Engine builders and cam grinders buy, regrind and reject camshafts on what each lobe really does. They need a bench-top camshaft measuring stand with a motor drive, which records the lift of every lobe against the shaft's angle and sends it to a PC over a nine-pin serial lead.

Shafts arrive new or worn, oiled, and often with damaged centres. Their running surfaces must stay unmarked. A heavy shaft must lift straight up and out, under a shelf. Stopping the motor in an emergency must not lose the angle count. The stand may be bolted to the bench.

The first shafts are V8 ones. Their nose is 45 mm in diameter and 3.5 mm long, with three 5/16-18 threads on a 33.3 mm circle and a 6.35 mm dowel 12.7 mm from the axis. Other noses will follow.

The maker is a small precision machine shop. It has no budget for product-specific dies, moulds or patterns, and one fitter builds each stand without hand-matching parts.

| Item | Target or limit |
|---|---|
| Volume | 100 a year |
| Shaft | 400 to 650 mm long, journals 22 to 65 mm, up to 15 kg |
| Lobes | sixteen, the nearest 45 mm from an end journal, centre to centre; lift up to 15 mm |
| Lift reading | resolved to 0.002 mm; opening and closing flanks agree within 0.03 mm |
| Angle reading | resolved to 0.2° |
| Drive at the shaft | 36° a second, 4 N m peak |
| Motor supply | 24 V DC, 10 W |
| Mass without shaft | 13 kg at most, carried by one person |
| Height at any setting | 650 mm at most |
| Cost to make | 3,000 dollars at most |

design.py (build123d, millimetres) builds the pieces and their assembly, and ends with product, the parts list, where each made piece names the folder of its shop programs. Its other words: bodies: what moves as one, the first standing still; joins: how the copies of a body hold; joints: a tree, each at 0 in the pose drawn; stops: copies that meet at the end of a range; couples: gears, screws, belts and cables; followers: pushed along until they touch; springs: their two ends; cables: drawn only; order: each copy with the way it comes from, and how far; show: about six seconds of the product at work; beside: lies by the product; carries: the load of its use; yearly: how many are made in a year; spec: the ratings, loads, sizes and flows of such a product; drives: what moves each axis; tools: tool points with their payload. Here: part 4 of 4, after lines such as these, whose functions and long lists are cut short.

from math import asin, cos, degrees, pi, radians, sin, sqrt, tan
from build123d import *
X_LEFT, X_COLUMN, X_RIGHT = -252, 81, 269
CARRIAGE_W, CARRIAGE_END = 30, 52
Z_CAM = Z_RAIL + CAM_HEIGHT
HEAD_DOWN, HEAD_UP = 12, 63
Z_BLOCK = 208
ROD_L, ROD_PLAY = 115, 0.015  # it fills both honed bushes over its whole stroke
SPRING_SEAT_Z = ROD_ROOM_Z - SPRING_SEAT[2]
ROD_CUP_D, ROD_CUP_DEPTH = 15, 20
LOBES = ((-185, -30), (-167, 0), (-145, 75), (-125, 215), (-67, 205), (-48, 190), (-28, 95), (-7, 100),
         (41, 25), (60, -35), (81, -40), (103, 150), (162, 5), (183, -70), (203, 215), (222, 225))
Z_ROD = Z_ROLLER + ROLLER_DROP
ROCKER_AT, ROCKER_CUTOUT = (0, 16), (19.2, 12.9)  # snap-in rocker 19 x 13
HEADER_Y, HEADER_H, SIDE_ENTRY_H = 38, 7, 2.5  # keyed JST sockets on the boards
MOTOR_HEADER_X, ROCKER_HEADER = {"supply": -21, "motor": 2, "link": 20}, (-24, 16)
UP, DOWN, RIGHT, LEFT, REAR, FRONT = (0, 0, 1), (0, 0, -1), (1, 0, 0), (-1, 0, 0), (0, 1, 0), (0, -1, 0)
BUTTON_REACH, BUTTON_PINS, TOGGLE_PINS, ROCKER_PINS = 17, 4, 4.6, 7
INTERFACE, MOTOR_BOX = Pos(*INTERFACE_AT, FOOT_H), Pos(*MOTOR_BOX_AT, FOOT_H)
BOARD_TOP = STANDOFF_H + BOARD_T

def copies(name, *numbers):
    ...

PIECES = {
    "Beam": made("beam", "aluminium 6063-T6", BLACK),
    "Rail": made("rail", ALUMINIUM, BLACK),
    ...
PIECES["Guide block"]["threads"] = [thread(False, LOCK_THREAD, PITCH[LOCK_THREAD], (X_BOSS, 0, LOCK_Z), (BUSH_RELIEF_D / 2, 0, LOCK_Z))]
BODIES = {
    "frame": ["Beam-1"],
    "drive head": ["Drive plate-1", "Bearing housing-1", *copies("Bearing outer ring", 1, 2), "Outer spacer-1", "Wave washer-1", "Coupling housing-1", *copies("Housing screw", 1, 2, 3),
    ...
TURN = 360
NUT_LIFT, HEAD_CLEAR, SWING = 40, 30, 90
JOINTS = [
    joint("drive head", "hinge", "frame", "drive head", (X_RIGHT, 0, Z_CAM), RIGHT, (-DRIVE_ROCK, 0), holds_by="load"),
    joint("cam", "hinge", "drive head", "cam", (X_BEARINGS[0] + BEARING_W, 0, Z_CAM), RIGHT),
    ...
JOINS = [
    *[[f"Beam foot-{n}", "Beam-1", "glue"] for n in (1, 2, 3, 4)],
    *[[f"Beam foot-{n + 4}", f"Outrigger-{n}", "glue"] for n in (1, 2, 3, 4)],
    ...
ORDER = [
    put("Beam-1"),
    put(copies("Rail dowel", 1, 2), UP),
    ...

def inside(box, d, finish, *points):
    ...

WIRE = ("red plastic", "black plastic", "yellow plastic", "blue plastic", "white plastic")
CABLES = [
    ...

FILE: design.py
    *[inside(MOTOR_BOX, 1.4, WIRE[0], ((ROCKER_AT[0] + s * ROCKER_PINS / 2, ROCKER_AT[1] - 2.4, 22), FRONT), ((s - 1, -6, 25), FRONT), ((-13, -18 - s, 28), LEFT),
             ((ROCKER_HEADER[0] - s, -4, 28 + s), REAR), ((ROCKER_HEADER[0], ROCKER_HEADER[1] + s * 1.25, BOARD_TOP + HEADER_H), DOWN)) for s in (-1, 1)],
]
NEXT_LOBE = LOBES[1][0] - X_COLUMN

product = {
    "name": "Camshaft measuring stand with motor drive",
    "yearly": 100,
    "pieces": PIECES,
    "bodies": BODIES,
    "joins": JOINS,
    "joints": JOINTS,
    "stops": [
        {"joint": "head.slide", "at": -HEAD_DOWN, "between": ["Key screw-2", "Column-1"]},
        {"joint": "head.slide", "at": HEAD_UP, "between": ["Key screw-2", "Column-1"]},
        {"joint": "column", "at": X_LEFT - X_COLUMN + CARRIAGE_W, "between": ["Column carriage-1", "Saddle-1"]},
        {"joint": "column", "at": X_RIGHT - X_COLUMN - CARRIAGE_W, "between": ["Column carriage-1", "Saddle-2"]},
    ],
    "couples": [{"follows": "motor", "drive": "cam", "between": ["Motor pulley-1", "Spindle pulley-1"], "belt": "Belt-1"}],
    "followers": [{"joint": "follower", "between": ["Roller-1", "Camshaft-1"], "toward": -1},
                  {"joint": "gauge", "between": ["Gauge spindle-1", "Follower rod-1"], "toward": -1},
                  *[{"joint": f"{name} pad", "between": [f"Hold-down pad-{n}", "Camshaft-1"], "toward": -1} for n, name in ((1, "left"), (2, "right"))]],
    "springs": [{"copy": "Follower spring-1", "from": ["follower", [X_COLUMN, 0, Z_ROD + ROD_L - ROD_CUP_DEPTH]], "to": ["head", [X_COLUMN, 0, Z_BLOCK + SPRING_SEAT_Z]]}],
    "drives": [{"joint": "cam", "by": ["Gearhead-1", "Motor shaft-1"], "rated": 2, "peak": 4, "speed": 36, "brake": False}],
    "beside": ["Interface tray-1", "Motor tray-1"],
    "order": ORDER,
    "cables": CABLES,
    "tools": [{"on": "Camshaft-1", "at": [0, 0, Z_CAM], "payload_kg": 15}],
    "carries": [{"on": copies("Vee pad", 1, 2, 3, 4), "newtons": 150}],
    "show": [
        {"move": {"cam": TURN}, "seconds": 2, "steady": True},
        {"move": {"knob": TURN, "column clamp": TURN}, "seconds": 0.3},
        {"move": {"head.slide": HEAD_UP}, "seconds": 0.6},
        {"move": {"head.turn": SWING}, "seconds": 0.5},
        {"move": {"column": NEXT_LOBE}, "seconds": 0.9},
        {"move": {"head.turn": 0}, "seconds": 0.5},
        {"move": {"head.slide": 0}, "seconds": 0.6},
        {"move": {"knob": 0, "column clamp": 0}, "seconds": 0.3},
        {"move": {"cam": 2 * TURN}, "seconds": 2, "steady": True},
    ],
    "spec": {
        "grams": 14850,
        "volts": 24,
        "watts": 10,
        "loads": [{"joint": "cam", "newton_metres": 4}],
    },
}
